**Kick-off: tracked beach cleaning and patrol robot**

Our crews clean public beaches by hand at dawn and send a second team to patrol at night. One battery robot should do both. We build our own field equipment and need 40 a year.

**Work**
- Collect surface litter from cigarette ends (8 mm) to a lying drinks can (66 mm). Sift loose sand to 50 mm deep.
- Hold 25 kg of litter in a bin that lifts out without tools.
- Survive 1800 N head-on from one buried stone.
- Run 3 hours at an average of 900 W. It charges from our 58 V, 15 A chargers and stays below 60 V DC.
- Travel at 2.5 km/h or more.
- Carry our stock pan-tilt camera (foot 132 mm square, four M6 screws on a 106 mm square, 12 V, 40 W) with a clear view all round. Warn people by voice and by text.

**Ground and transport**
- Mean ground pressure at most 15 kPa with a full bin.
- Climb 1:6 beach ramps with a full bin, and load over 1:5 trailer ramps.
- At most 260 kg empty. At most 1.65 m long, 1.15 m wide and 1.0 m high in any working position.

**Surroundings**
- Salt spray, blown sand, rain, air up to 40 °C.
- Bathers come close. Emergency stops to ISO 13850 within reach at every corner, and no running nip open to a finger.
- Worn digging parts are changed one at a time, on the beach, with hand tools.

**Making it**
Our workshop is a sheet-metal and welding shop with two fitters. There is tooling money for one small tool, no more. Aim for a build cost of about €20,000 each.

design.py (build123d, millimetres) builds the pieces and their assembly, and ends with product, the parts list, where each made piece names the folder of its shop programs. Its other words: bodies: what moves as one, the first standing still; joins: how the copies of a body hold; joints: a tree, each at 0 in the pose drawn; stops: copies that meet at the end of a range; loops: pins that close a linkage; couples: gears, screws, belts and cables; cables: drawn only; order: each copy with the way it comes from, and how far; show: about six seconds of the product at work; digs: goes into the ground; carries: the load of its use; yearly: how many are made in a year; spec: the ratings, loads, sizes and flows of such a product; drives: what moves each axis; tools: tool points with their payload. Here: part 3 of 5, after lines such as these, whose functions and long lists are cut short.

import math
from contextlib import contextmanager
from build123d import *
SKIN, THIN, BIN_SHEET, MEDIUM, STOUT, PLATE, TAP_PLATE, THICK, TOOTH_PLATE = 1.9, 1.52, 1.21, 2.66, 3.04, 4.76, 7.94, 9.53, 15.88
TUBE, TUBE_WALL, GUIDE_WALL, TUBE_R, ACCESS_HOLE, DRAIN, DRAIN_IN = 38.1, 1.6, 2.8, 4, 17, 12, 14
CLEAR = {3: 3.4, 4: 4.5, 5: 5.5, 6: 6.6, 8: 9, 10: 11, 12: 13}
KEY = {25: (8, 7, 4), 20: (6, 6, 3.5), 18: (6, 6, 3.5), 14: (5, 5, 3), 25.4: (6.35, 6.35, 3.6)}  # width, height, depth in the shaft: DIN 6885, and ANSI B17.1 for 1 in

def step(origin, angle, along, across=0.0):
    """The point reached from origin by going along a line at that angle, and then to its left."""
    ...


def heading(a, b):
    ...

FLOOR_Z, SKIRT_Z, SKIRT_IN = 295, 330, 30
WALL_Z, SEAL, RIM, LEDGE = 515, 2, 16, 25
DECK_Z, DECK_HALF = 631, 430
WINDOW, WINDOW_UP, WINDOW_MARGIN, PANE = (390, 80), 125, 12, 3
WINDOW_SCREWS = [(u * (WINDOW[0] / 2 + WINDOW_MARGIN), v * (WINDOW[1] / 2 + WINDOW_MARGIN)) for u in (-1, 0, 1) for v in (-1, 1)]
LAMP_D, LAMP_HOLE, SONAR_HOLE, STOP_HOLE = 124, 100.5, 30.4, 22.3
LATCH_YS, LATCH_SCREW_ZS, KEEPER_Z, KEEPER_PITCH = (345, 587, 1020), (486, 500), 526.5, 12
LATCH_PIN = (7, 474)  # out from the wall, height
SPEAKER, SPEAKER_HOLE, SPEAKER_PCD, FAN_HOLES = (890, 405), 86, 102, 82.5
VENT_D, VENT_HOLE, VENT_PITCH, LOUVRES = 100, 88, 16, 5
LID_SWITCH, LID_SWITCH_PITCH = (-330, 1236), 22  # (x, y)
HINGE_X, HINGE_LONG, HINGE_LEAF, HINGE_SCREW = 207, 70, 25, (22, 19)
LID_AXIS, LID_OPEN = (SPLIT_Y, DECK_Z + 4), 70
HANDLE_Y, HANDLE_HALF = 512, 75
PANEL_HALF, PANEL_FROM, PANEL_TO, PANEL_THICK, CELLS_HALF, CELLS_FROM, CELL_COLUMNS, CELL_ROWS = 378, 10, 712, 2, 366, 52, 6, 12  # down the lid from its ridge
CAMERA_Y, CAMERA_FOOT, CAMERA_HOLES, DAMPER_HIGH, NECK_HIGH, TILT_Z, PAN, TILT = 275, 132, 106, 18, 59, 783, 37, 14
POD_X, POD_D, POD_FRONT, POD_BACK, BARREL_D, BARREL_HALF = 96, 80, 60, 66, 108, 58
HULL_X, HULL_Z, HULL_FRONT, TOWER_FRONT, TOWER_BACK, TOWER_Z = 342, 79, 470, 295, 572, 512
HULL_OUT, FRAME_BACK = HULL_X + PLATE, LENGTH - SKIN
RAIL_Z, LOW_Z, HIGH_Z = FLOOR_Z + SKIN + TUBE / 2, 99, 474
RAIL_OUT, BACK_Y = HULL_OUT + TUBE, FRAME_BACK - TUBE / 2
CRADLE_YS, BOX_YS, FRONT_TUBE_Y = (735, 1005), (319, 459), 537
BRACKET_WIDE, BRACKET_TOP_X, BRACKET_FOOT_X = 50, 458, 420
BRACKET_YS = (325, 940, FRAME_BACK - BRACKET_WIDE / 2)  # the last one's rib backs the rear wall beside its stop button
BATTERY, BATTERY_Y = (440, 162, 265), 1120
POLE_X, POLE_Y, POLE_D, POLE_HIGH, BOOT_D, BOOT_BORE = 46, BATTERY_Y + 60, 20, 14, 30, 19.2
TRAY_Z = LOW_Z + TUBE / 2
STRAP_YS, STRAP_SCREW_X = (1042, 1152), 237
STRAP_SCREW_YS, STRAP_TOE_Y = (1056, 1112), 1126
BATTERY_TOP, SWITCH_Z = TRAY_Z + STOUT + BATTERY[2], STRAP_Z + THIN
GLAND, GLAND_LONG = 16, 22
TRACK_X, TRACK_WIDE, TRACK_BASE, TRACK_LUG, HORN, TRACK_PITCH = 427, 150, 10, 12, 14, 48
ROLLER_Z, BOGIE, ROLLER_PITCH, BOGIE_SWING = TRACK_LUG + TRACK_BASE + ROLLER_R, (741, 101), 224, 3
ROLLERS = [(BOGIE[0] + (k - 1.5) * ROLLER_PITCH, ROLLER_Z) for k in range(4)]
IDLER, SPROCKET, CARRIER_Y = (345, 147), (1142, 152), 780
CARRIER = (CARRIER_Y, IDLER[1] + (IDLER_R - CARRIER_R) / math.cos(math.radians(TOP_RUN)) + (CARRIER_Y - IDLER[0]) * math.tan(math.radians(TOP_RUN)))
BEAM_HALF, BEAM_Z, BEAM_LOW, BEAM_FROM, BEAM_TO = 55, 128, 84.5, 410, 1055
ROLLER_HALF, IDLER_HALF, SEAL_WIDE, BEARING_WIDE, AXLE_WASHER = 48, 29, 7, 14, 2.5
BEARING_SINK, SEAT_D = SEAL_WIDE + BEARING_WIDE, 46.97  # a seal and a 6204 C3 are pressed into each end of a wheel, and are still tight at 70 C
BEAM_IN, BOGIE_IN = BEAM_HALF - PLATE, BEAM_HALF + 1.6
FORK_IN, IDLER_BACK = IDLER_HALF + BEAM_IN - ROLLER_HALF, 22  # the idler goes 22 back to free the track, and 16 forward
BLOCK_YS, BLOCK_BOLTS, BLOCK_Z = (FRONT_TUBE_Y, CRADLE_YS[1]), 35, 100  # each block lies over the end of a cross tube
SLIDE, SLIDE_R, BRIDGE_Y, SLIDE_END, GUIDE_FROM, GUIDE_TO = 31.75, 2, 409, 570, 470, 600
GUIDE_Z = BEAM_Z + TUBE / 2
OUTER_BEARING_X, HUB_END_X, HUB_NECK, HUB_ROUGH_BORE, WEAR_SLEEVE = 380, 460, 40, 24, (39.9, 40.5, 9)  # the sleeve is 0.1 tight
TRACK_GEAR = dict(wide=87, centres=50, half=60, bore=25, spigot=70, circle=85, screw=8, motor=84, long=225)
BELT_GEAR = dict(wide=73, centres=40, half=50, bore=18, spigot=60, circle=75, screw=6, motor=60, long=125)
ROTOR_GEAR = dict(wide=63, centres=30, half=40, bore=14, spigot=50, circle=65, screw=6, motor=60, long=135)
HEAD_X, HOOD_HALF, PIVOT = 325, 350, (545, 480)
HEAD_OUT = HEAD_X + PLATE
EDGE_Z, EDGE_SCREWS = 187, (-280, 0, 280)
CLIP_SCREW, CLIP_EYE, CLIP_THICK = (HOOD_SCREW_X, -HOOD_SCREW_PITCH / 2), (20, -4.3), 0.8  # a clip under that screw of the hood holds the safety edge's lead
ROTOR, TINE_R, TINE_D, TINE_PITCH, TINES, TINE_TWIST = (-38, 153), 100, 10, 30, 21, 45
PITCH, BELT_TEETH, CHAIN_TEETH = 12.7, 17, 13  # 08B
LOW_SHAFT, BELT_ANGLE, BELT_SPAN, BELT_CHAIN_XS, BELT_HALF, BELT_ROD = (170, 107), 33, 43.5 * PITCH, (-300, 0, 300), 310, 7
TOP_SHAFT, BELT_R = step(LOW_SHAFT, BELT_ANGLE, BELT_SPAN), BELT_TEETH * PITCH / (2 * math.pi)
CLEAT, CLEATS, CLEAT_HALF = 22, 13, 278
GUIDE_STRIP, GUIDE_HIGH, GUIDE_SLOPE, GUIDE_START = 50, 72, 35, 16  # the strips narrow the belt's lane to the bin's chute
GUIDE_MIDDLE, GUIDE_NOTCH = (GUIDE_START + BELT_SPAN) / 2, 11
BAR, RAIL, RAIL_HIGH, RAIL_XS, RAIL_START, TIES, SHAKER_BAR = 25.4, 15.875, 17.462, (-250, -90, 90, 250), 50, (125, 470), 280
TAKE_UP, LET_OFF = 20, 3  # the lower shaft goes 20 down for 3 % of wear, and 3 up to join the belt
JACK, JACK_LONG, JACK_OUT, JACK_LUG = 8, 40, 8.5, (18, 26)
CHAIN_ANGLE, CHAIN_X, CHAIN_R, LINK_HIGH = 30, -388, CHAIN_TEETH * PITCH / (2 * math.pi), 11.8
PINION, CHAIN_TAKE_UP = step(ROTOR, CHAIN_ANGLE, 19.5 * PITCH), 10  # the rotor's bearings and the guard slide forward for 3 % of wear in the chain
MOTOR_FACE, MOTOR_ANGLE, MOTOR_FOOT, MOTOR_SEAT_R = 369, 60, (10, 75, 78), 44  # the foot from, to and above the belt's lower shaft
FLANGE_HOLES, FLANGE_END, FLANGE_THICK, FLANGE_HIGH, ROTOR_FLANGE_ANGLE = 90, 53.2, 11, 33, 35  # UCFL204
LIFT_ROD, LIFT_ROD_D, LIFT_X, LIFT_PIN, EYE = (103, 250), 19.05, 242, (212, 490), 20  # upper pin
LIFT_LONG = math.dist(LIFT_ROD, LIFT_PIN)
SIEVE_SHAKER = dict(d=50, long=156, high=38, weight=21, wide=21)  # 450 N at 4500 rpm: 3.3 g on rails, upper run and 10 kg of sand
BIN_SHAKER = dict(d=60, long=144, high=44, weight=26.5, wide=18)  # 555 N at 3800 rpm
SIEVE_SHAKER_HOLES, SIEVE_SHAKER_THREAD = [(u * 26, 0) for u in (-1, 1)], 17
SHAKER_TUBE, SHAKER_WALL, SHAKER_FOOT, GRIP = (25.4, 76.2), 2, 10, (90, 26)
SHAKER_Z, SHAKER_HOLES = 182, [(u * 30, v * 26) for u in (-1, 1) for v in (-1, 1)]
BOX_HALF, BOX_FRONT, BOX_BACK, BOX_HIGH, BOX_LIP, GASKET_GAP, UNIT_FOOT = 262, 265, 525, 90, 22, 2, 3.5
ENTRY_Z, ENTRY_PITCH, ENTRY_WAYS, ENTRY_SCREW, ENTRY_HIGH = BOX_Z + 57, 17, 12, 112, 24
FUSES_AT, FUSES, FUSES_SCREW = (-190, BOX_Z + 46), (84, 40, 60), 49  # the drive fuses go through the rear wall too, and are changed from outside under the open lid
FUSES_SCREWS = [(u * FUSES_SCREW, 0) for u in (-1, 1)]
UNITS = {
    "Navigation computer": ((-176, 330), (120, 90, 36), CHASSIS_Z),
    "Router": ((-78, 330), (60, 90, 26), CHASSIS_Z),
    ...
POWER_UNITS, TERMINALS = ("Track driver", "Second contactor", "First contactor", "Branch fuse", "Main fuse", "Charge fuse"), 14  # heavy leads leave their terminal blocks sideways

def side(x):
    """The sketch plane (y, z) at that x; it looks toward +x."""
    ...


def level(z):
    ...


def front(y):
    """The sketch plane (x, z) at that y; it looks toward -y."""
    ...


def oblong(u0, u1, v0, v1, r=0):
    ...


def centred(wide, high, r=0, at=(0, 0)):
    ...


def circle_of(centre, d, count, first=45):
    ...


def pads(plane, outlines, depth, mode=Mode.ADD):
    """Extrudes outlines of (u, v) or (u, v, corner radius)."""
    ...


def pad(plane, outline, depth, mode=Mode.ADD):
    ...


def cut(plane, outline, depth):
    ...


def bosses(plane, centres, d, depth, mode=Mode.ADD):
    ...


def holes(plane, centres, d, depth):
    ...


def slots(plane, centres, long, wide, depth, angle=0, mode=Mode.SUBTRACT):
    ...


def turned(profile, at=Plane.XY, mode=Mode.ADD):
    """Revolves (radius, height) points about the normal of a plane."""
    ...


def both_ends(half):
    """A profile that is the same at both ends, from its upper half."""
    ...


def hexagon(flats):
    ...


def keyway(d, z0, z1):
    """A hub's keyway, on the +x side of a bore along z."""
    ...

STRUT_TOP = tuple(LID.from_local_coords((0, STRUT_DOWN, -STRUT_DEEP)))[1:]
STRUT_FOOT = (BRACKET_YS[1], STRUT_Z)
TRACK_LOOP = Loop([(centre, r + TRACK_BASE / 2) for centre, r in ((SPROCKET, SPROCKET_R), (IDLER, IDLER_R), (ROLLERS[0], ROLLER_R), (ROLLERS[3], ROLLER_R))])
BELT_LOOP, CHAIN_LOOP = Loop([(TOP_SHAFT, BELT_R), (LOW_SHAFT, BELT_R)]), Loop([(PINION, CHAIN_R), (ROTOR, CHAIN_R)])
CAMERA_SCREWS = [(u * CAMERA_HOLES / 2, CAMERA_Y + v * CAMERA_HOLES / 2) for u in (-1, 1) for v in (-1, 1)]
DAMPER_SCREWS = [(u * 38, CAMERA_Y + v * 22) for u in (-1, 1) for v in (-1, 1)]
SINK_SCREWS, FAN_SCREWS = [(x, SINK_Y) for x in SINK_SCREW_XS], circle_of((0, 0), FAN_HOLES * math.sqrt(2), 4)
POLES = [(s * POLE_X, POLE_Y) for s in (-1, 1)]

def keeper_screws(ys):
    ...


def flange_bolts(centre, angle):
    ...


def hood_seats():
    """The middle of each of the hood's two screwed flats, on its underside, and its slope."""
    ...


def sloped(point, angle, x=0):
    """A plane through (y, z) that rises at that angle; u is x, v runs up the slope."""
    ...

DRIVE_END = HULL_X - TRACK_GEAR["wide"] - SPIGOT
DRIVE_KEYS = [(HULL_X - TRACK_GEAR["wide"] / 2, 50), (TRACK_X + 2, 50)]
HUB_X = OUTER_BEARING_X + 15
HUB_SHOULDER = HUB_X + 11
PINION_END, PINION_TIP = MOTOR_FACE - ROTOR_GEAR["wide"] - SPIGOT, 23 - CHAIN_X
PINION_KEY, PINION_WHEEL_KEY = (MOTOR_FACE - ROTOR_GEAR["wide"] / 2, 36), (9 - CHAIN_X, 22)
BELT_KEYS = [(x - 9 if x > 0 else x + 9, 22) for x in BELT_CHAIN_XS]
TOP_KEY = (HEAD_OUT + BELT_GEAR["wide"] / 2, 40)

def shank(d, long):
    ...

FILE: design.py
def make_chain_wheel(teeth, r, roller, bore):
    seat = roller / 2 + 0.05
    with BuildPart() as part:
        bosses(level(-3.5), [(0, 0)], 2 * r + 8, 7)
        holes(level(-3.5), circle_of((0, 0), 2 * r, teeth, 0), 2 * seat, 7)
        pads(level(-3.5), [[step((0, 0), k * 360 / teeth, r + out, w) for out, w in ((-0.4, 0.2 - seat), (5, -seat - 2), (5, seat + 2), (-0.4, seat - 0.2))] for k in range(teeth)], 7, Mode.SUBTRACT)
        bosses(level(3.5), [(0, 0)], bore + 16, 18.5)
        holes(level(-3.5), [(0, 0)], bore, 26)
        keyway(bore, -3.5, 22)
        holes(side(0), [(0, 14)], 6, -bore)
    return part.part


def make_rotor_chain():
    count = round(CHAIN_LOOP.length / PITCH)
    with BuildPart() as part:
        for s in (-1, 1):
            CHAIN_LOOP.band(side(s * 4), -LINK_HIGH / 2 + 1.5, LINK_HIGH / 2 - 1.5, s * 1.6)
            pads(side(s * 5.6), CHAIN_LOOP.studs(count // 2, 0.25, [(-3, -10), (3, -10), (4.6, -5), (4.6, 5), (3, 10), (-3, 10), (-5.5, 5), (-5.5, -5)]), s * 1.6)
        bosses(side(-4), [CHAIN_LOOP.spot(k * PITCH)[0] for k in range(count)], 8.5, 8)
    return part.part

def make_sieve_belt():
    """Tubular cross rods with openings of 5.7 between three chains, and a cleat on every eighth."""
    count = round(BELT_LOOP.length / PITCH)
    with BuildPart() as part:
        bosses(side(-BELT_HALF), [BELT_LOOP.spot(k * PITCH)[0] for k in range(count)], BELT_ROD, 2 * BELT_HALF)
        for x in BELT_CHAIN_XS:
            for s in (-1, 1):
                BELT_LOOP.band(side(x + s * 4), -5, 5, s * 1.6)
        pads(side(-CLEAT_HALF), BELT_LOOP.studs(CLEATS, 0, [(0, -0.75), (CLEAT, -0.75), (CLEAT, 0.75), (0, 0.75)]), 2 * CLEAT_HALF)
    return part.part


def make_actuator_case():
    """z runs from the upper pin toward the rod, x along the pin."""
    with BuildPart() as part:
        bosses(side(-EYE / 2), [(0, 0)], 22, EYE)
        pad(Plane.XY, centred(EYE, 20), 28)
        pad(level(28), oblong(-20, 20, -20, 58, 18), 36)
        bosses(level(64), [(0, 0)], 30, 130)
        bosses(level(64), [(0, 38)], 38, 80)
        holes(level(40), [(0, 0)], 20.1, 154)
        holes(side(-EYE / 2), [(0, 0)], 10.1, EYE)
    return part.part


def make_actuator_rod():
    with BuildPart() as part:
        bosses(level(LIFT_LONG - 175), [(0, 0)], 20, 152)
        bosses(level(LIFT_LONG - 23), [(0, 0)], 16, 12)
        bosses(side(-EYE / 2), [(0, LIFT_LONG)], 32, EYE)
        holes(side(-EYE / 2), [(0, LIFT_LONG)], LIFT_ROD_D + 0.15, EYE)
    return part.part


STRUT_LONG = math.dist(STRUT_TOP, STRUT_FOOT)
STRUT_STROKE = math.dist(step(LID_AXIS, heading(LID_AXIS, STRUT_TOP) + LID_OPEN, math.dist(LID_AXIS, STRUT_TOP)), STRUT_FOOT) - STRUT_LONG
PISTON_Z = STRUT_LONG - 36


def strut_eye(z):
    bosses(side(-5), [(0, z)], 19, 10)
    holes(side(-5), [(0, z)], 11.1, 10)


def make_strut_rod():
    with BuildPart() as part:
        turned([(0, 7), (4, 7), (4, PISTON_Z), (7, PISTON_Z), (7, PISTON_Z + 8), (0, PISTON_Z + 8)])
        strut_eye(0)
    return part.part


def make_strut_cylinder():
    with BuildPart() as part:
        turned([(4.05, 45), (9, 45), (9, STRUT_LONG - 16), (4, STRUT_LONG - 14), (4, STRUT_LONG - 7), (0, STRUT_LONG - 7), (0, STRUT_LONG - 22), (7.05, STRUT_LONG - 22),
                (7.05, PISTON_Z - STRUT_STROKE), (4.05, PISTON_Z - STRUT_STROKE)])
        strut_eye(STRUT_LONG)
    return part.part


def shaker_barrel(motor):
    """The case of a vibration motor whose foot lies on z = 0; its axis runs along x, with a room for a weight at each end."""
    half, axis = motor["long"] / 2, [(0, motor["high"])]
    bosses(side(-half), axis, motor["d"], 2 * half)
    holes(side(3 - half), axis, 10.1, 2 * half - 6)
    for s in (-1, 1):
        holes(side(s * (half - 3)), axis, 2 * motor["weight"] + 2, -s * (motor["wide"] + 1))
    holes(side(half - 3), axis, 2, 3)  # breather


def shaker_rotor(motor):
    half, high, r = motor["long"] / 2 - 3.2, motor["high"], motor["weight"]
    with BuildPart() as part:
        for s in (-1, 1):
            bosses(side(s * (half - 0.6)), [(0, high)], 2 * r, -s * motor["wide"])
        cut(side(-half), oblong(-r, 0, high - r, high + r), 2 * half)
        bosses(side(-half), [(0, high)], 10, 2 * half)
    return part.part


def make_shaker_case():
    with BuildPart() as part:
        pad(Plane.XY, centred(76, 66, 5), SHAKER_FOOT)
        pad(level(SHAKER_FOOT), centred(44, 36), 12)
        shaker_barrel(BIN_SHAKER)
        holes(Plane.XY, SHAKER_HOLES, CLEAR[5], SHAKER_FOOT)
    return part.part


def make_shaker_rotor():
    return shaker_rotor(BIN_SHAKER)


def make_sieve_shaker_case():
    with BuildPart() as part:
        pad(Plane.XY, centred(76, BAR, 5), 20)
        shaker_barrel(SIEVE_SHAKER)
        holes(Plane.XY, SIEVE_SHAKER_HOLES, 8, SIEVE_SHAKER_THREAD)
    return part.part


def make_sieve_shaker_rotor():
    return shaker_rotor(SIEVE_SHAKER)


# ======== bought fittings ========
FOOT_Z = DECK_Z + DAMPER_HIGH
NECK_Z = FOOT_Z + NECK_HIGH
FOOT_HOLES = [(x, y - CAMERA_Y) for x, y in CAMERA_SCREWS]


def make_camera_damper():
    with BuildPart() as part:
        for z in (DECK_Z, FOOT_Z - 3):
            pad(level(z), centred(CAMERA_FOOT + 3, CAMERA_FOOT + 3, 14), 3)
        pad(level(DECK_Z), centred(CAMERA_FOOT - 12, CAMERA_FOOT - 12, 8), DAMPER_HIGH)
        holes(level(FOOT_Z), FOOT_HOLES, 6, -12)
        holes(level(DECK_Z), [(x, y - CAMERA_Y) for x, y in DAMPER_SCREWS], 6, 13)
    return part.part


def make_camera_base():
    with BuildPart() as part:
        pad(level(FOOT_Z), centred(CAMERA_FOOT, CAMERA_FOOT, 14), 6)
        turned([(0, FOOT_Z + 6), (64, FOOT_Z + 6), (61.5, FOOT_Z + 10), (59.5, NECK_Z - 2), (58, NECK_Z), (30.05, NECK_Z), (30.05, NECK_Z - 25), (0, NECK_Z - 25)])
        holes(level(FOOT_Z), FOOT_HOLES, CLEAR[6], 6)
        slots(front(-58), [(0, NECK_Z - 6)], 10, 2.5, 4)  # marks straight ahead
    return part.part


def make_camera_turret():
    """Two cast halves with a seam between them; the four screws that join them lie in channels on both halves."""
    screws = [(s * y, z) for s in (-1, 1) for y, z in ((38, TILT_Z + 36), (55, NECK_Z + 30))]
    with BuildPart() as part:
        turned([(0, NECK_Z - 24.8), (30, NECK_Z - 24.8), (30, NECK_Z + 0.2), (55, NECK_Z + 0.2), (55, NECK_Z + 2), (58, NECK_Z + 2), (57, NECK_Z + 28), (48, TILT_Z - 8), (0, TILT_Z - 8)])
        r = BARREL_D / 2
        turned(both_ends([(15.05, BARREL_HALF), (r - 3, BARREL_HALF), (r, BARREL_HALF - 3), (r, 1), (r - 1.5, 1)]), Plane((0, 0, TILT_Z), z_dir=(1, 0, 0)))
        holes(side(-BARREL_HALF), [(0, TILT_Z)], 30.1, 2 * BARREL_HALF)
        for s in (-1, 1):
            cut(side(-1), [(s * 56.5, NECK_Z + 2), (s * 60, NECK_Z + 2), (s * 60, TILT_Z - 25), (s * 49.5, TILT_Z - 25), (s * 55.5, NECK_Z + 28)], 2)
            holes(side(s * 8), screws, 8, s * BARREL_HALF)
        bosses(side(-8), screws, 6, -4)
    return part.part


def make_camera_pods():
    """Camera on the right and lamp on the left of the tilt shaft, each under a sun hood; about the tilt axis."""
    r, flat = POD_D / 2, POD_X - BARREL_HALF - 2
    with BuildPart() as part:
        for s in (-1, 1):
            x = s * POD_X
            with BuildSketch(front(POD_BACK)):
                with Locations((x, 0)):
                    Circle(r)
                    Rectangle(2 * flat, POD_D, mode=Mode.INTERSECT)
            extrude(amount=POD_BACK + POD_FRONT)
            with BuildSketch(front(POD_BACK + 8)):
                with Locations((x + s * 6, 5)):
                    Circle(r + 2)
                    Circle(r, mode=Mode.SUBTRACT)
                    Rectangle(POD_D + 6, POD_D + 6, align=(Align.CENTER, Align.MAX), mode=Mode.SUBTRACT)
                with Locations((x + s * (r + 7), -9)):
                    Rectangle(2, 32)
                with Locations((x - s * (flat - 6 + 10), 20)):
                    Rectangle(20, 80, mode=Mode.SUBTRACT)
            extrude(amount=POD_BACK + POD_FRONT + 28)
            bosses(side(x), [(v * 40, 0) for v in (-1, 1)], 8, s * (r + 7))
            holes(front(-POD_FRONT), [(x, 0)], 38 if s < 0 else 58, -3)
            screws = [(x + u * 30, v * 18) for u in (-1, 1) for v in (-1, 1)]
            holes(front(-POD_FRONT), screws, 4.5, -2)
            bosses(front(2 - POD_FRONT), screws, 3.5, 1.5)
        bosses(side(-POD_X), [(0, 0)], 30, 2 * POD_X)
        for s in (-1, 1):
            bosses(side(s * (BARREL_HALF + 0.2)), [(0, 0)], 60, s * 10)
        holes(front(-POD_FRONT), [(-POD_X, 27)], 6, -2)  # light sensor
        pad(front(-POD_FRONT), [(-POD_X + u, v) for u, v in ((-28, -16), (-30, -23), (4, -36), (11, -33), (9, -27))], 5)  # wiper
    return part.part


def make_camera_glass():
    with BuildPart() as part:
        turned([(0, 0), (19, 0), (19, 2), (10, 2), (8, 3), (0, 3.5)])
    return part.part


def make_lamp_glass():
    lenses = [(0, 0)] + circle_of((0, 0), 38, 7, 90)
    with BuildPart() as part:
        bosses(Plane.XY, [(0, 0)], 58, 1.5)
        bosses(level(1.5), lenses, 15.5, 1.5)
        holes(level(3), lenses, 6, -1)
    return part.part


def make_lamp_housing():
    r, screws = LAMP_D / 2, circle_of((0, 0), LAMP_D - 16, 3, 90)
    with BuildPart() as part:
        turned([(0, -46), (36, -46), (49, -25), (50, -20), (50, 0), (r, 0), (r, 7), (r - 3, 11), (47, 12), (47, 8), (0, 8)])
        holes(level(12), screws, 7, -3)
        bosses(level(9), screws, 5, 1.5)
    return part.part


def make_lamp_ring():
    with BuildPart() as part:
        turned([(40, 8), (47, 8), (47, 12), (40, 12)])
    return part.part


def make_lamp_lens():
    with BuildPart() as part:
        turned([(0, 8), (40, 8), (40, 12), (33, 11), (20, 10)] + [(20 * math.cos(a), 10 + 8 * math.sin(a)) for a in map(math.radians, (20, 40, 60, 75))] + [(0, 18)])
    return part.part


def make_sonar():
    with BuildPart() as part:
        turned([(0, -30), (15, -30), (15, 0), (25, 0), (25, 3), (23, 5), (22.5, 5), (22, 4.5), (0, 4.5)])
        cut(level(4.5), centred(38, 15, 2, (0, 1)), -0.8)  # window
        bosses(level(4.5), [(0, -14)], 6, 1)  # teach button
    return part.part


def make_stop_guard():
    with BuildPart() as part:
        turned([(11.15, 0), (24, 0), (24, 12), (23, 34), (21.5, 34), (21.5, 2), (11.15, 2)])
        pad(side(-25), [(-25, 2), (-19, 2), (-10, 34), (-25, 34)], 50, Mode.SUBTRACT)
        pad(side(-25), [(25, 12), (10, 34), (25, 34)], 50, Mode.SUBTRACT)
    return part.part


def make_stop_button():
    with BuildPart() as part:
        turned([(0, -40), (10, -40), (10, -14), (11, -14), (11, 2), (14.5, 2), (14.5, 12), (9, 12), (9, 18), (19.5, 18), (20, 24), (17, 28), (9, 31), (0, 31.5)])
    return part.part


def make_button_body():
    with BuildPart() as part:
        turned([(0, -32), (8.5, -32), (8.5, -16), (9.5, -16), (9.5, 0), (12.5, 0), (12.5, 3), (11, 6), (9, 6), (9, 3), (0, 3)])
    return part.part


def make_button_cap():
    with BuildPart() as part:
        turned([(0, 3), (8.95, 3), (8.95, 7), (7, 8), (0, 8.5)])
    return part.part


def make_isolator():
    with BuildPart() as part:
        turned([(0, -38), (11, -38), (11, 0), (24, 0), (24, 5), (12, 8), (0, 8)])
        pad(level(8), centred(44, 10, 3), 12)
    return part.part


def make_charge_socket():
    with BuildPart() as part:
        turned([(0, -30), (11, -30), (11, 0), (16, 0), (16, 12), (14, 14), (0, 14)])
    return part.part


def make_lid_switch():
    with BuildPart() as part:
        pad(Plane.XY, centred(36, 16, 2), 13)
        holes(Plane.XY, [(u * LID_SWITCH_PITCH / 2, 0) for u in (-1, 1)], 4, 9)
    return part.part


def make_junction_box():
    with BuildPart() as part:
        pad(Plane.XY, centred(30, 36, 4), -12)
        bosses(front(-18), [(0, -7)], 9, 10)
        bosses(Plane.XY, [(0, 0)], 10, SKIN)  # takes the panel's two leads through the lid
    return part.part


def make_lid_magnet():
    with BuildPart() as part:
        pad(Plane.XY, centred(36, 13, 2), -7)
    return part.part


def make_speaker():
    with BuildPart() as part:
        turned([(0, -36), (24, -36), (24, -20), (42, -4), (42, 0), (58, 0), (58, 10), (55, 12), (0, 12)])
        for k in range(-3, 4):
            slots(level(12), [(0, 12 * k)], round(2 * math.sqrt(46 ** 2 - (12 * k) ** 2)), 6, -4)
        holes(Plane.XY, circle_of((0, 0), SPEAKER_PCD, 4), 4, 9)
    return part.part


def make_vent():
    """Its louvres shed rain; z points out of the wall, y up."""
    with BuildPart() as part:
        rises = [(k - (LOUVRES - 1) / 2) * VENT_PITCH for k in range(LOUVRES)]
        pads(side(-VENT_D / 2), [[(v + 7, 0), (v + 7, 2.5), (v - 6, 8), (v - 6, 5.5)] for v in rises], VENT_D)
        bosses(Plane.XY, [(0, 0)], VENT_HOLE + 4, 8, Mode.INTERSECT)
        turned([(VENT_HOLE / 2 - 2, -SKIN), (VENT_HOLE / 2, -SKIN), (VENT_HOLE / 2, 0), (VENT_D / 2, 0), (VENT_D / 2 - 2, 3), (VENT_HOLE / 2 - 2, 3)])
    return part.part


def make_fan(hole, deep):
    with BuildPart() as part:
        pad(Plane.XY, centred(92, 92, 5), 25)
        holes(Plane.XY, [(0, 0)], 88, 25)
        bosses(level(3), [(0, 0)], 36, 22)
        pads(level(22), [centred(90, 4), centred(4, 90)], 3)
        holes(Plane.XY, FAN_SCREWS, hole, deep)
    return part.part


def make_display():
    with BuildPart() as part:
        pad(Plane.XY, centred(WINDOW[0] + 4 * WINDOW_MARGIN, WINDOW[1] + 4 * WINDOW_MARGIN, 4), -20)
        holes(Plane.XY, WINDOW_SCREWS, 3, -10)
    return part.part


def make_fin_aerial():
    with BuildPart() as part:
        for z, long, wide, back in ((0, 75, 29, 0), (8, 68, 27, 4), (16, 57, 20, 10), (25, 45, 10, 18), (42, 27, 6, 32), (58, 12, 3, 44)):
            with BuildSketch(level(z)):
                with Locations((0, back)):
                    Ellipse(wide, long)
        loft()
        shank(12, 14)
    return part.part


def make_puck():
    with BuildPart() as part:
        pad(Plane.XY, centred(38, 46, 9), 14)
        fillet(part.edges().group_by(Axis.Z)[-1], 5)
    return part.part


def make_microphone():
    with BuildPart() as part:
        pad(level(10), centred(44, 62, 14), 30)
        fillet(part.edges().filter_by(Plane.XY), 9)
        bosses(Plane.XY, [(0, 0)], 32, 3)
        bosses(level(3), circle_of((0, 0), 24, 3, 30), 5, 1.5)
        bosses(Plane.XY, [(0, 0)], 14, 12)
        bosses(front(28), [(0, 27)], 14, -16)
        holes(Plane.XY, [(0, 0)], 4, 10)
    return part.part


def make_grommet():
    with BuildPart() as part:
        turned([(3, -SKIN - 2), (7, -SKIN - 2), (7.5, -SKIN), (6, -SKIN), (6, 0), (12, 0), (11, 4), (6, 8), (3, 8)])
    return part.part


def make_grip_trim():
    """Lines a hand hole of the bin; x = 0 is the sheet's inner face."""
    long, wide = GRIP
    with BuildPart() as part:
        slots(Plane.YZ, [(0, 0)], long, wide, BIN_SHEET, mode=Mode.ADD)
        slots(Plane.YZ, [(0, 0)], long + 8, wide + 8, -4, mode=Mode.ADD)
        slots(side(BIN_SHEET), [(0, 0)], long + 3, wide + 3, 1.5, mode=Mode.ADD)
        slots(side(-4), [(0, 0)], long - 5, wide - 5, 8)
    return part.part


def make_handle():
    with BuildPart() as part:
        with BuildLine(Plane.XZ) as path:
            FilletPolyline((-HANDLE_HALF, 0), (-HANDLE_HALF, 20), (HANDLE_HALF, 20), (HANDLE_HALF, 0), radius=8)
        with BuildSketch(Plane.XY):
            with Locations((-HANDLE_HALF, 0)):
                Circle(3)
        sweep(path=path.line)
        turned(both_ends([(0, 52), (5, 52), (7, 46)]), Plane((0, 0, 20), z_dir=(1, 0, 0)))
        holes(Plane.XY, [(s * HANDLE_HALF, 0) for s in (-1, 1)], 3, 8)
    return part.part


def hinge_leaf(way):
    """One leaf of a butt hinge about the x axis; the front one carries the pin."""
    knuckle = HINGE_LONG / 5
    with BuildPart() as part:
        pad(level(-4), oblong(-HINGE_LONG / 2, HINGE_LONG / 2, way * 4.3, way * HINGE_LEAF, 2), 3)
        for k in ((-2, 0, 2) if way < 0 else (-1, 1)):
            bosses(side((k - 0.5) * knuckle + 0.1), [(0, 0)], 7.8, knuckle - 0.2)
            pad(side((k - 0.5) * knuckle + 0.1), oblong(way * 1.5, way * 8, -3.5, -1), knuckle - 0.2)
        bosses(side(0.1 - HINGE_LONG / 2), [(0, 0)], 4 if way < 0 else 4.1, HINGE_LONG - 0.2, Mode.ADD if way < 0 else Mode.SUBTRACT)
        holes(level(-4), [(u * HINGE_SCREW[0], way * HINGE_SCREW[1]) for u in (-1, 1)], CLEAR[4], 3)
    return part.part


def make_fixed_leaf():
    return hinge_leaf(-1)


def make_moving_leaf():
    return hinge_leaf(1)


def make_latch_base():
    """x points away from the wall."""
    with BuildPart() as part:
        pad(Plane.YZ, oblong(-7, 7, LATCH_PIN[1] - 6, LATCH_SCREW_ZS[1] + 6, 2), 5)
        bosses(front(7), [LATCH_PIN], 9, 14)
        bosses(front(10), [LATCH_PIN], 3, 20)
        holes(Plane.YZ, [(0, z) for z in LATCH_SCREW_ZS], 4, 5)
    return part.part


def make_latch_lever():
    out, low = LATCH_PIN
    hook = KEEPER_Z + 5
    with BuildPart() as part:
        for s in (-1, 1):
            pad(front(s * 7.1), [(out - 3.5, low - 4), (out + 5, low - 4), (out + 7, low + 30), (out, low + 34), (out, hook + 3), (out - 3, hook + 3)], -s * 2.5)
        pad(front(9.6), [(out + 3.6, low + 8), (out + 5.6, low + 8), (out + 7, low + 30), (out + 5, low + 30)], 19.2)
        pad(front(9.6), oblong(out - 3, out, hook, hook + 3), 19.2)
        holes(front(10), [LATCH_PIN], 3.1, 20)
    return part.part


def make_latch_keeper():
    with BuildPart() as part:
        pad(Plane.YZ, centred(19, 10, 2, (0, KEEPER_Z)), 3.3)
        pad(front(3.5), [(0, KEEPER_Z - 1), (12, KEEPER_Z - 1), (12, KEEPER_Z + 3), (7, KEEPER_Z + 5), (0, KEEPER_Z + 5)], 7)  # its ramp draws the cover down on the seal
        holes(Plane.YZ, keeper_screws([0]), 3, 3.3)
    return part.part


def make_panel_laminate():
    with BuildPart() as part:
        pad(Plane.XY, oblong(-PANEL_HALF, PANEL_HALF, PANEL_FROM, PANEL_TO, 6), PANEL_THICK)
    return part.part


def make_panel_cells():
    wide, long = 2 * CELLS_HALF / CELL_COLUMNS, (PANEL_TO - 6 - CELLS_FROM) / CELL_ROWS
    with BuildPart() as part:
        pad(level(PANEL_THICK), oblong(-CELLS_HALF, CELLS_HALF, CELLS_FROM, PANEL_TO - 6), 0.6)
        pads(level(PANEL_THICK), [oblong(k * wide - CELLS_HALF - 1.5, k * wide - CELLS_HALF + 1.5, CELLS_FROM + 3, PANEL_TO - 9) for k in range(1, CELL_COLUMNS)], 0.6, Mode.SUBTRACT)
        pads(level(PANEL_THICK + 0.3), [centred(2 * CELLS_HALF, 1, 0, (0, CELLS_FROM + k * long)) for k in range(1, CELL_ROWS)], 0.3, Mode.SUBTRACT)
    return part.part


def make_safety_edge():
    """A rubber switching profile on its rail; its back lies on y = 0."""
    with BuildPart() as part:
        pad(side(-HOOD_HALF), [(0, -8), (0, 14), (-9, 14, 2), (-10, 11), (-21, 11, 8), (-21, -8, 8)], 2 * HOOD_HALF)
        holes(front(0), [(x, 0) for x in EDGE_SCREWS], 4, 8)
    return part.part


def make_lead_clip():
    out, down = CLIP_EYE
    with BuildPart() as part:
        pad(Plane.XY, oblong(-7, out, -6, 6), CLIP_THICK)
        bosses(front(6), [CLIP_EYE], 2 * (CLIP_THICK - down), 12)
        holes(front(6), [CLIP_EYE], -2 * down, 12)
        holes(Plane.XY, [(0, 0)], CLEAR[6], CLIP_THICK)
    return part.part


def make_battery():
    with BuildPart() as part:
        pad(Plane.XY, centred(*BATTERY[:2], 8), BATTERY[2])
        bosses(level(BATTERY[2]), [(x, y - BATTERY_Y) for x, y in POLES], POLE_D, POLE_HIGH)
    return part.part


def make_pole_boot():
    """Stretched over a pole, it shrouds pole and lugs and seals its hole in the switch box's floor; z = 0 is the battery's top."""
    r, out, floor, top = BOOT_BORE / 2, BOOT_D / 2, SWITCH_Z - BATTERY_TOP, POLE_HIGH + 8
    with BuildPart() as part:
        turned([(r, 0), (out - 1, 0), (out, 2), (out, floor), (out + 4, floor), (out + 4, floor + 2), (r + 3, floor + 3), (r + 2, top), (r, top)])
    return part.part


def make_gland():
    with BuildPart() as part:
        pad(Plane.XY, hexagon(20), 5)
        turned([(0, 5), (9.5, 5), (9.5, GLAND_LONG - 4), (7, GLAND_LONG), (0, GLAND_LONG)])
        shank(GLAND, 8)
        holes(level(GLAND_LONG), [(0, 0)], 10.4, -GLAND_LONG - 8)
    return part.part


def make_drive_fuses():
    """A sealed fuse box for a panel's cut-out: terminals behind z = 0, and in front a flange and a cover with two finger latches."""
    wide, high, deep = FUSES
    with BuildPart() as part:
        pad(Plane.XY, centred(wide, high, 4), -deep)
        pad(Plane.XY, centred(2 * FUSES_SCREW + 14, high + 14, 6), 8)
        pad(level(8), centred(wide + 4, high + 4, 5), 22)
        pad(level(11), centred(wide + 12, 14, 1), 15)
        holes(Plane.XY, FUSES_SCREWS, 4, 7)
    return part.part


def make_unit(name):
    """A cased electric unit with two feet, and on top a row of keyed sockets or a covered terminal block."""
    _, (wide, deep, high), _ = UNITS[name]
    with BuildPart() as part:
        pad(Plane.XY, centred(wide, deep, 4), high)
        pad(Plane.XY, centred(20, deep + 24, 3), UNIT_FOOT)
        if "driver" in name or "Converter" in name or "computer" in name:
            pads(level(high), [centred(wide - 8, 3, 0, (0, s * v)) for s in (-1, 1) for v in range(14, deep // 2 - 4, 7)], -4, Mode.SUBTRACT)
        if name in POWER_UNITS:
            pad(level(high), centred(TERMINALS, deep - 12), TERMINALS)
        else:
            pad(level(high), centred(wide - 8, 14), 6)
        holes(Plane.XY, [(0, v * (deep / 2 + 6)) for v in (-1, 1)], CLEAR[4], UNIT_FOOT)
    return part.part


def make_box_socket():
    with BuildPart() as part:
        turned([(0, -12), (6, -12), (6, 0), (9, 0), (9, 3), (7, 3), (7, 14), (0, 14)])
    return part.part


def entry_ways():
    return [((k - (ENTRY_WAYS - 1) / 2) * ENTRY_PITCH, 0) for k in range(ENTRY_WAYS)]


def make_cable_entry():
    with BuildPart() as part:
        pad(Plane.XY, centred(2 * ENTRY_SCREW + 14, ENTRY_HIGH + 12, 5), 8)
        holes(Plane.XY, entry_ways(), 14, 8)
        cut(level(8), centred(2 * ENTRY_SCREW - 12, 0.6), -1)  # the seam between its halves
        holes(Plane.XY, [(u * ENTRY_SCREW, 0) for u in (-1, 1)], 4, 8)
    return part.part


# ======== where each copy sits, what it moves with, and the order of assembly ========
X, Y, Z = Vector(1, 0, 0), Vector(0, 1, 0), Vector(0, 0, 1)
places, bodies, joins, joints, couples, loops, drives, order, fasteners = {}, {"frame": []}, [], [], [], [], [], [], {}
benches = [order]
SIDES = ((1, "left"), (-1, "right"))


def along(point, way, turn=0):
    """Sets a piece's z along way; across the robot, turn is the angle of its x from +y toward +z."""
    way = Vector(way)
    return Plane(Vector(point), x_dir=(0, *step((0, 0), turn, 1)) if abs(way.X) > 0.999 else X - way * way.X, z_dir=way).location


def place(name, where, body="frame"):
    places.setdefault(name, []).append(where)
    bodies.setdefault(body, []).append(f"{name}-{len(places[name])}")
    return bodies[body][-1]


def put(copies, way=None, travel=60, **how):
    benches[-1].append({"put": copies, **({"from": [round(v, 4) for v in Vector(way).normalized()], "travel": travel} if way and benches[-1] else {}), **how})
    return copies


def fit(name, where, way=None, travel=60, body="frame", join=None, to=(), **how):
    """Places one copy, lists its step, and joins it to the copies named."""
    copy = put([place(name, where, body)], way, travel, **how)[0]
    joins.extend([copy, other, join] for other in to)
    return copy


@contextmanager
def group(name, way=None, travel=60, **how):
    benches.append([])
    yield
    steps = benches.pop()
    benches[-1].append({"group": name, "steps": steps})
    put(["@" + name], way, travel, **how)


# Screws in tapped holes, and set screws, go in with threadlocker; it is not listed among the joins
STANDARDS = {"Hex bolt": "ISO4017", "Button screw": "ISO7380", "Cap screw": "ISO4762", "Countersunk screw": "ISO10642", "Set screw": "ISO4026", "Lock nut": "ISO10511", "Washer": "ISO7089", "Clinch nut": "CLINCH"}


def fasten(kind, d, long, spots, way, body="frame", travel=None, then=(), **how):
    """Screws, nuts or washers that bear on those spots and come from way; then: the further moves out of a closed room."""
    size, travel = f"M{d}x{long}" if long else f"M{d}", travel or (long or d) + 6
    fasteners[f"{kind} {size}"] = {"bought": f"{STANDARDS[kind]} {size}", "finish": "stainless steel"}
    placed = [place(f"{kind} {size}", along(spot, way), body) for spot in spots]
    return put(placed, path=[list(Vector(move)) for move in (Vector(way) * travel, *then)], **how) if then else put(placed, way, travel, **how)


def bolt(kind, d, long, spots, way, grip, body="frame", travel=None, then=()):
    """Screws with lock nuts behind a grip."""
    fasten(kind, d, long, spots, way, body, then=then)
    fasten("Lock nut", d, 0, [Vector(spot) - Vector(way) * grip for spot in spots], -Vector(way), body, travel, then)


def clinch(d, spots, way, sheet, then=()):
    joins.extend([nut, sheet, "press"] for nut in fasten("Clinch nut", d, 0, spots, way, then=then))


def at_x(x, points):
    return [(x, *p) for p in points]


def at_z(z, points):
    return [(*p, z) for p in points]


def on(plane, points, height=0):
    return [plane.from_local_coords((*p, height)) for p in points]


def hinge(name, parent, point, axis=(1, 0, 0), **more):
    joints.append({"name": name, "type": "hinge", "on": parent, "moves": name, "at": list(point), "axis": list(axis), **more})


def key(name, d, middle, shaft, body):
    return fit(name, shaft * Pos(d / 2 - KEY[d][2], 0, middle), Plane(shaft).x_dir, 15, body)


def set_screw(d, long, hub, bore, z, body, way=1):
    plane = Plane(hub)
    fasten("Set screw", d, long, [plane.from_local_coords((way * (bore / 2 + long), 0, z))], plane.x_dir * way, body)


def plate(name, s, inner, thick, **how):
    """A flat piece whose inner face lies at inner from the middle, on side s."""
    return fit(name, Pos(inner if s > 0 else -inner - thick, 0, 0), **how)


def weld_frame():
    left = plate("Hull plate", 1, HULL_X, PLATE)
    tubes = [fit("Front tube", Pos(0, FRONT_TUBE_Y, LOW_Z), -X, join="weld", to=[left])]
    tubes += [fit("Cross tube", Pos(0, y, LOW_Z), -X, join="weld", to=[left]) for y in CRADLE_YS]
    tubes += [fit("Rear tube", Pos(0, BACK_Y, z), -X, join="weld", to=[left]) for z in (LOW_Z, RAIL_Z)]
    right = plate("Hull plate", -1, HULL_X, PLATE, way=-X, join="weld", to=tubes)
    floor = fit("Battery tray", Pos(0, 0, TRAY_Z), Z, 30, join="weld", to=tubes[2:4])
    clinch(6, [(s * STRAP_SCREW_X, y, TRAY_Z) for s in (-1, 1) for y in STRAP_SCREW_YS], -Z, floor)
    for (s, hand), hull in zip(SIDES, (left, right)):
        rail = fit("Frame rail", Pos(s * (HULL_OUT + TUBE / 2), (FRAME_BACK + TOWER_FRONT + 5) / 2, RAIL_Z) * Rot(0, 0, 90), X * s, join="weld", to=[hull])
        for y in BRACKET_YS:
            bracket = fit(f"{hand.title()} wall bracket", Pos(0, y, 0), X * s, join="weld", to=[rail])
            clinch(6, [(s * BRACKET_TOP_X, y, WALL_Z - SKIN - STOUT)], -Z, bracket)
            clinch(6, [(s * BRACKET_FOOT_X, y, FLOOR_Z + SKIN + STOUT)], Z, bracket)


def fit_track_drive(s, hand):
    body, out, gear = f"{hand} sprocket", X * s, TRACK_GEAR
    shaft, middle = along((0, *SPROCKET), out, TRACK_LOOP.wraps[0][2] - 0.5), HULL_X - gear["wide"] / 2
    case, output = put([place("Track gearmotor", Pos(s * middle, *SPROCKET) * Rot(90, 0, 0)), place("Track gear output", shaft * Pos(0, 0, middle), body)], path=[[-3 * s, 0, 0], [0, 0, 450]])
    with group(f"{hand} drive shaft", out, 130):
        fit("Drive shaft", shaft, body=body)
        key("Key 8x7x50", 25, DRIVE_KEYS[0][0], shaft, body)
    fit("End washer 8", shaft * Pos(0, 0, DRIVE_END - 3), -out, 15, body)
    fasten("Hex bolt", 8, 20, [(s * (DRIVE_END - 3), *SPROCKET)], -out, body)
    housing = fit("Bearing housing", along((0, *SPROCKET), out), out, 160)
    fasten("Cap screw", 8, 25, at_x(s * (HULL_OUT + 10), circle_of(SPROCKET, gear["circle"], 4)), out)
    seat = shaft * Pos(0, 0, OUTER_BEARING_X)
    outer, inner = put([place("Bearing 6205 outer", seat), place("Bearing 6205 inner", seat, body)], out, 120)
    joins.extend([[outer, housing, "press"], [inner, f"Drive shaft-{len(places['Drive shaft'])}", "press"]])
    fit("Seal 40x52", shaft * Pos(0, 0, HUB_X + 1), out, 110, join="press", to=[housing])
    key("Key 8x7x50", 25, DRIVE_KEYS[1][0], shaft, body)
    with group(f"{hand} sprocket and hub", out, 110):
        hub = fit("Sprocket hub", shaft, body=body)
        fit("Sprocket", shaft * Pos(0, 0, TRACK_X - TOOTH_PLATE / 2), out, 60, body, "weld", [hub])
        fit("Wear sleeve", shaft * Pos(0, 0, HUB_SHOULDER - WEAR_SLEEVE[2]), -out, 20, body, "press", [hub])
    put([place("Hub washer", along((s * HUB_END_X, *SPROCKET), out), body)], out, 35)
    put([place("Lock nut M16", along((s * (HUB_END_X + 6), *SPROCKET), out), body)], out, 35)
    hinge(body, "frame", (s * TRACK_X, *SPROCKET))
    drives.append({"joint": body, "by": [case, output], "rated": 62, "peak": 125, "speed": 720, "brake": True})


def fit_wheel(name, piece, sleeve, s, centre, half, inner, way, carrier="frame"):
    """A wheel with its bearings, seals and sleeve, bolted between two plates."""
    axis = along((s * TRACK_X, *centre), X)
    with group(name + " unit", way, 130):
        wheel = fit(piece, axis, body=name)
        tube = None
        for end in (1, -1):
            seat = along((s * TRACK_X + end * (half - BEARING_SINK), *centre), X * end)
            outer, ring = put([place("Bearing 6204 outer", seat, name), place("Bearing 6204 inner", seat, carrier)], X * end, 45)
            tube = tube or fit(sleeve, axis, -X, 125, carrier)
            joins.extend([[outer, wheel, "press"], [ring, tube, "press"]])
            fit("Bogie spacer" if sleeve == "Bogie sleeve" else "Wheel spacer", seat * Pos(0, 0, BEARING_WIDE), X * end, 30, carrier, "glue", [tube])
            fit("Seal 25x47", seat * Pos(0, 0, BEARING_WIDE), X * end, 30, name, "press", [wheel])
    axle_bolt(s, centre, inner, carrier, 1 if centre == CARRIER else -1)
    hinge(name, carrier, (s * TRACK_X, *centre))
    return wheel


def axle_bolt(s, centre, inner, body, head=-1):
    """Its head lies inboard (-1) and is drawn out under the hull, or outboard (1) where the hull is in its way."""
    grip, way, washer = 2 * (inner + PLATE), X * s * head, AXLE_WASHER * (centre in ROLLERS)
    middle = Vector(s * TRACK_X, *centre)
    fasten("Hex bolt", 12, 10 * math.ceil((grip + 16) / 10), [middle + way * grip / 2], way, body)
    if washer:
        fasten("Washer", 12, 0, [middle - way * grip / 2], -way, body, 25)
    fasten("Lock nut", 12, 0, [middle - way * (grip / 2 + washer)], -way, body)

def fit_track_unit(s, hand):
    x, out, bogie = s * TRACK_X, X * s, f"{hand} bogie"
    with group(f"{hand} track unit", -Z, 260):
        beam = fit("Track beam", Pos(x, 0, 0))
        for y in BLOCK_YS:
            fit("Mount block", Pos(HULL_OUT if s > 0 else BEAM_HALF - TRACK_X, y, BLOCK_Z), -out, join="weld", to=[beam])
        guide = fit("Guide tube", Pos(x, (GUIDE_FROM + GUIDE_TO) / 2, GUIDE_Z) * Rot(0, 0, 90), Z, join="weld", to=[beam])
        fit("Tension plate", along((x, GUIDE_TO, GUIDE_Z), Y), Y, join="weld", to=[guide])
        fit("Carrier fork", Pos(x, CARRIER_Y, BEAM_Z), Z, join="weld", to=[beam])
        with group(f"{hand} idler fork", -Y, 200):
            bridge = fit("Fork bridge", Pos(x, BRIDGE_Y + SLIDE / 2, GUIDE_Z))
            fit("Slide bar", Pos(x, (BRIDGE_Y + SLIDE + SLIDE_END) / 2, GUIDE_Z) * Rot(0, 0, 90), Y, join="weld", to=[bridge])
            for end in (1, -1):
                fit("Fork leg", Pos(x + end * FORK_IN - PLATE * (end < 0), *IDLER), X * end, join="weld", to=[bridge])
            wheels = {"idler": fit_wheel(f"{hand} idler", "Idler", "Idler sleeve", s, IDLER, IDLER_HALF, FORK_IN, -Y)}
        fit("Jam nut M16", along((x, GUIDE_TO + TOOTH_PLATE, GUIDE_Z), Y), Y, 20)
        fasten("Hex bolt", 16, 70, [(x, SLIDE_END + 70, GUIDE_Z)], Y)
        wheels["carrier"] = fit_wheel(f"{hand} carrier", "Carrier roller", "Roller sleeve", s, CARRIER, ROLLER_HALF, BEAM_IN, Z)
        for name, k in (("front roller", 0), ("rear roller", 3)):
            wheels[name] = fit_wheel(f"{hand} {name}", "Road roller", "Roller sleeve", s, ROLLERS[k], ROLLER_HALF, BEAM_IN, -Z)
        for end in (1, -1):
            fit("Bogie bush", along((x + end * BEAM_HALF, *BOGIE), X * end), X * end, 20, join="press", to=[beam])
        fit("Bogie pivot", along((x, *BOGIE), X), out, 130, bogie)
        for end in (1, -1):
            fit("Bogie plate", Pos(x + end * BOGIE_IN - PLATE * (end < 0), *BOGIE), X * end, 30, bogie)
        axle_bolt(s, BOGIE, BOGIE_IN, bogie)
        hinge(bogie, "frame", (x, *BOGIE), range=[-BOGIE_SWING, BOGIE_SWING], holds_by="load")
        for name, k in (("second roller", 1), ("third roller", 2)):
            wheels[name] = fit_wheel(f"{hand} {name}", "Road roller", "Bogie sleeve", s, ROLLERS[k], ROLLER_HALF, BOGIE_IN, -Z, bogie)
    fasten("Hex bolt", 12, 25, [(s * HULL_X, y + u * BLOCK_BOLTS, BLOCK_Z) for y in BLOCK_YS for u in (-1, 1)], -out)
    track = fit("Track", Pos(x, 0, 0), in_place="wound")  # it is endless, and is levered over the slackened idler
    couples.extend({"follows": f"{hand} {name}", "drive": f"{hand} sprocket", "between": [wheel, f"Sprocket-{len(places['Track'])}"], "belt": track} for name, wheel in wheels.items())


def head_side(s, hand, flanged):
    """A side plate with its flange bearings and its gearmotor."""
    with group(f"{hand} head side", X * s, 130):
        sheet = plate(f"{hand.title()} head plate", s, HEAD_X, PLATE, body="head")
        boss = fit("Pivot boss", along((s * HEAD_X, *PIVOT), X * s), X * s, 30, "head", "weld", [sheet])
        for seat, angle in hood_seats():
            fit("Hood strip", sloped(seat, angle, s * HEAD_OUT).location * Rot(0, 0, 90 - 90 * s), X * s, 30, "head", "weld", [sheet])
        bed = sloped(step(LOW_SHAFT, BELT_ANGLE, GUIDE_MIDDLE, GUIDE_HIGH), BELT_ANGLE, s * HEAD_X)
        fit("Guide strip", bed.location * Rot(0, 0, 90 + 90 * s) * Rot(0, GUIDE_SLOPE, 0), -X * s, 30, "head", "weld", [sheet])
        jack = lambda t, out=JACK_OUT: (s * (HEAD_OUT + out), *step(LOW_SHAFT, BELT_ANGLE, FLANGE_END + t))
        fit("Jack lug", Plane(jack(LET_OFF, 0), x_dir=X * s, z_dir=UP_BELT).location, X * s, 30, "head", "weld", [sheet])
        if s < 0:
            fit("Motor bracket", sloped(LOW_SHAFT, BELT_ANGLE).location, -X, 30, "head", "weld", [sheet])
        fit("Pivot bush", along((s * (HEAD_X + 15), *PIVOT), X * s), X * s, 30, "head", "press", [boss])
        for centre, angle, body in flanged:
            seat = along((s * HEAD_OUT, *centre), X * s, angle)
            put([place("Flange bearing", seat, "head"), place("Flange bearing insert", seat, body)], X * s, 40)
            if centre == LOW_SHAFT:
                fit("Nut plate", seat * Pos(0, 0, -PLATE - TAP_PLATE), -X * s, 20, "head")
                fasten("Hex bolt", 10, 25, at_x(s * (HEAD_OUT + FLANGE_THICK), flange_bolts(centre, angle)), X * s, "head")
            else:
                bolt("Hex bolt", 10, 30, at_x(s * HEAD_X, flange_bolts(centre, angle)), -X * s, PLATE + FLANGE_THICK, "head")
        fit("Jam nut M8", along(jack(LET_OFF + THICK), UP_BELT), UP_BELT, 20, "head")
        fasten("Hex bolt", JACK, JACK_LONG, [jack(JACK_LONG)], UP_BELT, "head")
        (fit_belt_motor if s > 0 else fit_rotor_motor)()


BELT_SHAFT, UP_BELT = along((0, *TOP_SHAFT), X, BELT_ANGLE - 90), Vector(0, *step((0, 0), BELT_ANGLE, 1))
SIEVE_AXIS = SHAKER_BAR + BAR / 2 + SIEVE_SHAKER["high"]
ROTOR_SHAFT, PINION_SHAFT = along((0, *ROTOR), -X, CHAIN_ANGLE + 90), along((0, *PINION), -X, CHAIN_ANGLE - 90)


def fit_belt_motor():
    unit = put([place("Belt gearmotor", Pos(TOP_KEY[0], *TOP_SHAFT), "head"), place("Belt gear output", BELT_SHAFT * Pos(0, 0, TOP_KEY[0]), "belt")], X, 30)
    fasten("Hex bolt", 6, 16, at_x(HEAD_X, circle_of(TOP_SHAFT, BELT_GEAR["circle"], 4)), -X, "head")
    drives.append({"joint": "belt", "by": unit, "rated": 25, "peak": 50, "speed": 360, "brake": False})


def fit_rotor_motor():
    body = "rotor drive"
    unit = put([place("Rotor gearmotor", Pos(-PINION_KEY[0], *PINION) * Rot(MOTOR_ANGLE, 0, 0), "head"), place("Rotor gear output", PINION_SHAFT * Pos(0, 0, PINION_KEY[0]), body)], X, 30)
    fasten("Hex bolt", 6, 16, at_x(-MOTOR_FACE - PLATE, circle_of(PINION, ROTOR_GEAR["circle"], 4, 45 + MOTOR_ANGLE)), -X, "head")
    with group("pinion shaft and key", -X, 90):
        fit("Pinion shaft", PINION_SHAFT, body=body)
        key("Key 5x5x36", 14, PINION_KEY[0], PINION_SHAFT, body)
    fit("End washer 5", PINION_SHAFT * Pos(0, 0, PINION_END - 2), X, 15, body)
    fasten("Button screw", 5, 12, [(2 - PINION_END, *PINION)], X, body)
    drives.append({"joint": body, "by": unit, "rated": 15, "peak": 30, "speed": 1200, "brake": False})


def fit_sieve_shaker(rails):
    body, middle, up = "sieve shaker", step(LOW_SHAFT, BELT_ANGLE, SHAKER_BAR), rails[0].z_dir
    foot = Plane(along((0, *middle), UP_BELT)).offset(BAR / 2)
    with group("shaker bar with motor", -up, 60):
        fit("Shaker bar", sloped(middle, BELT_ANGLE).location, body="head")
        unit = put([place("Sieve shaker case", foot.location, "head"), place("Sieve shaker rotor", foot.location, body)], UP_BELT, 30)
        fasten("Hex bolt", 8, 40, on(foot, SIEVE_SHAKER_HOLES, -BAR), -UP_BELT, "head")
    fasten("Countersunk screw", 5, 30, [bed.from_local_coords((0, SHAKER_BAR, RAIL_HIGH - 0.05)) for bed in rails], up, "head")
    drives.append({"joint": body, "by": unit, "rated": 0.1, "peak": 0.3, "speed": 27000, "brake": False})


def belt_shaft_unit(piece, centre, turn, body):
    shaft, wheels = along((0, *centre), X, turn), []
    with group(body + " unit", -X, 130):
        fit(piece, shaft, body=body)
        for k in (1, 0, 2):
            way = -X if BELT_CHAIN_XS[k] > 0 else X
            key("Inch key", BAR, BELT_KEYS[k][0], shaft, body)
            hub = along((BELT_CHAIN_XS[k], *centre), way, turn)
            wheels.append(fit("Belt wheel", hub, -way, 420 if k == 1 else 150, body))
            set_screw(6, 8, hub, BAR, 14, body, -1)
        if body == "belt":
            key("Key 6x6x40", 18, TOP_KEY[0], shaft, body)
    return wheels
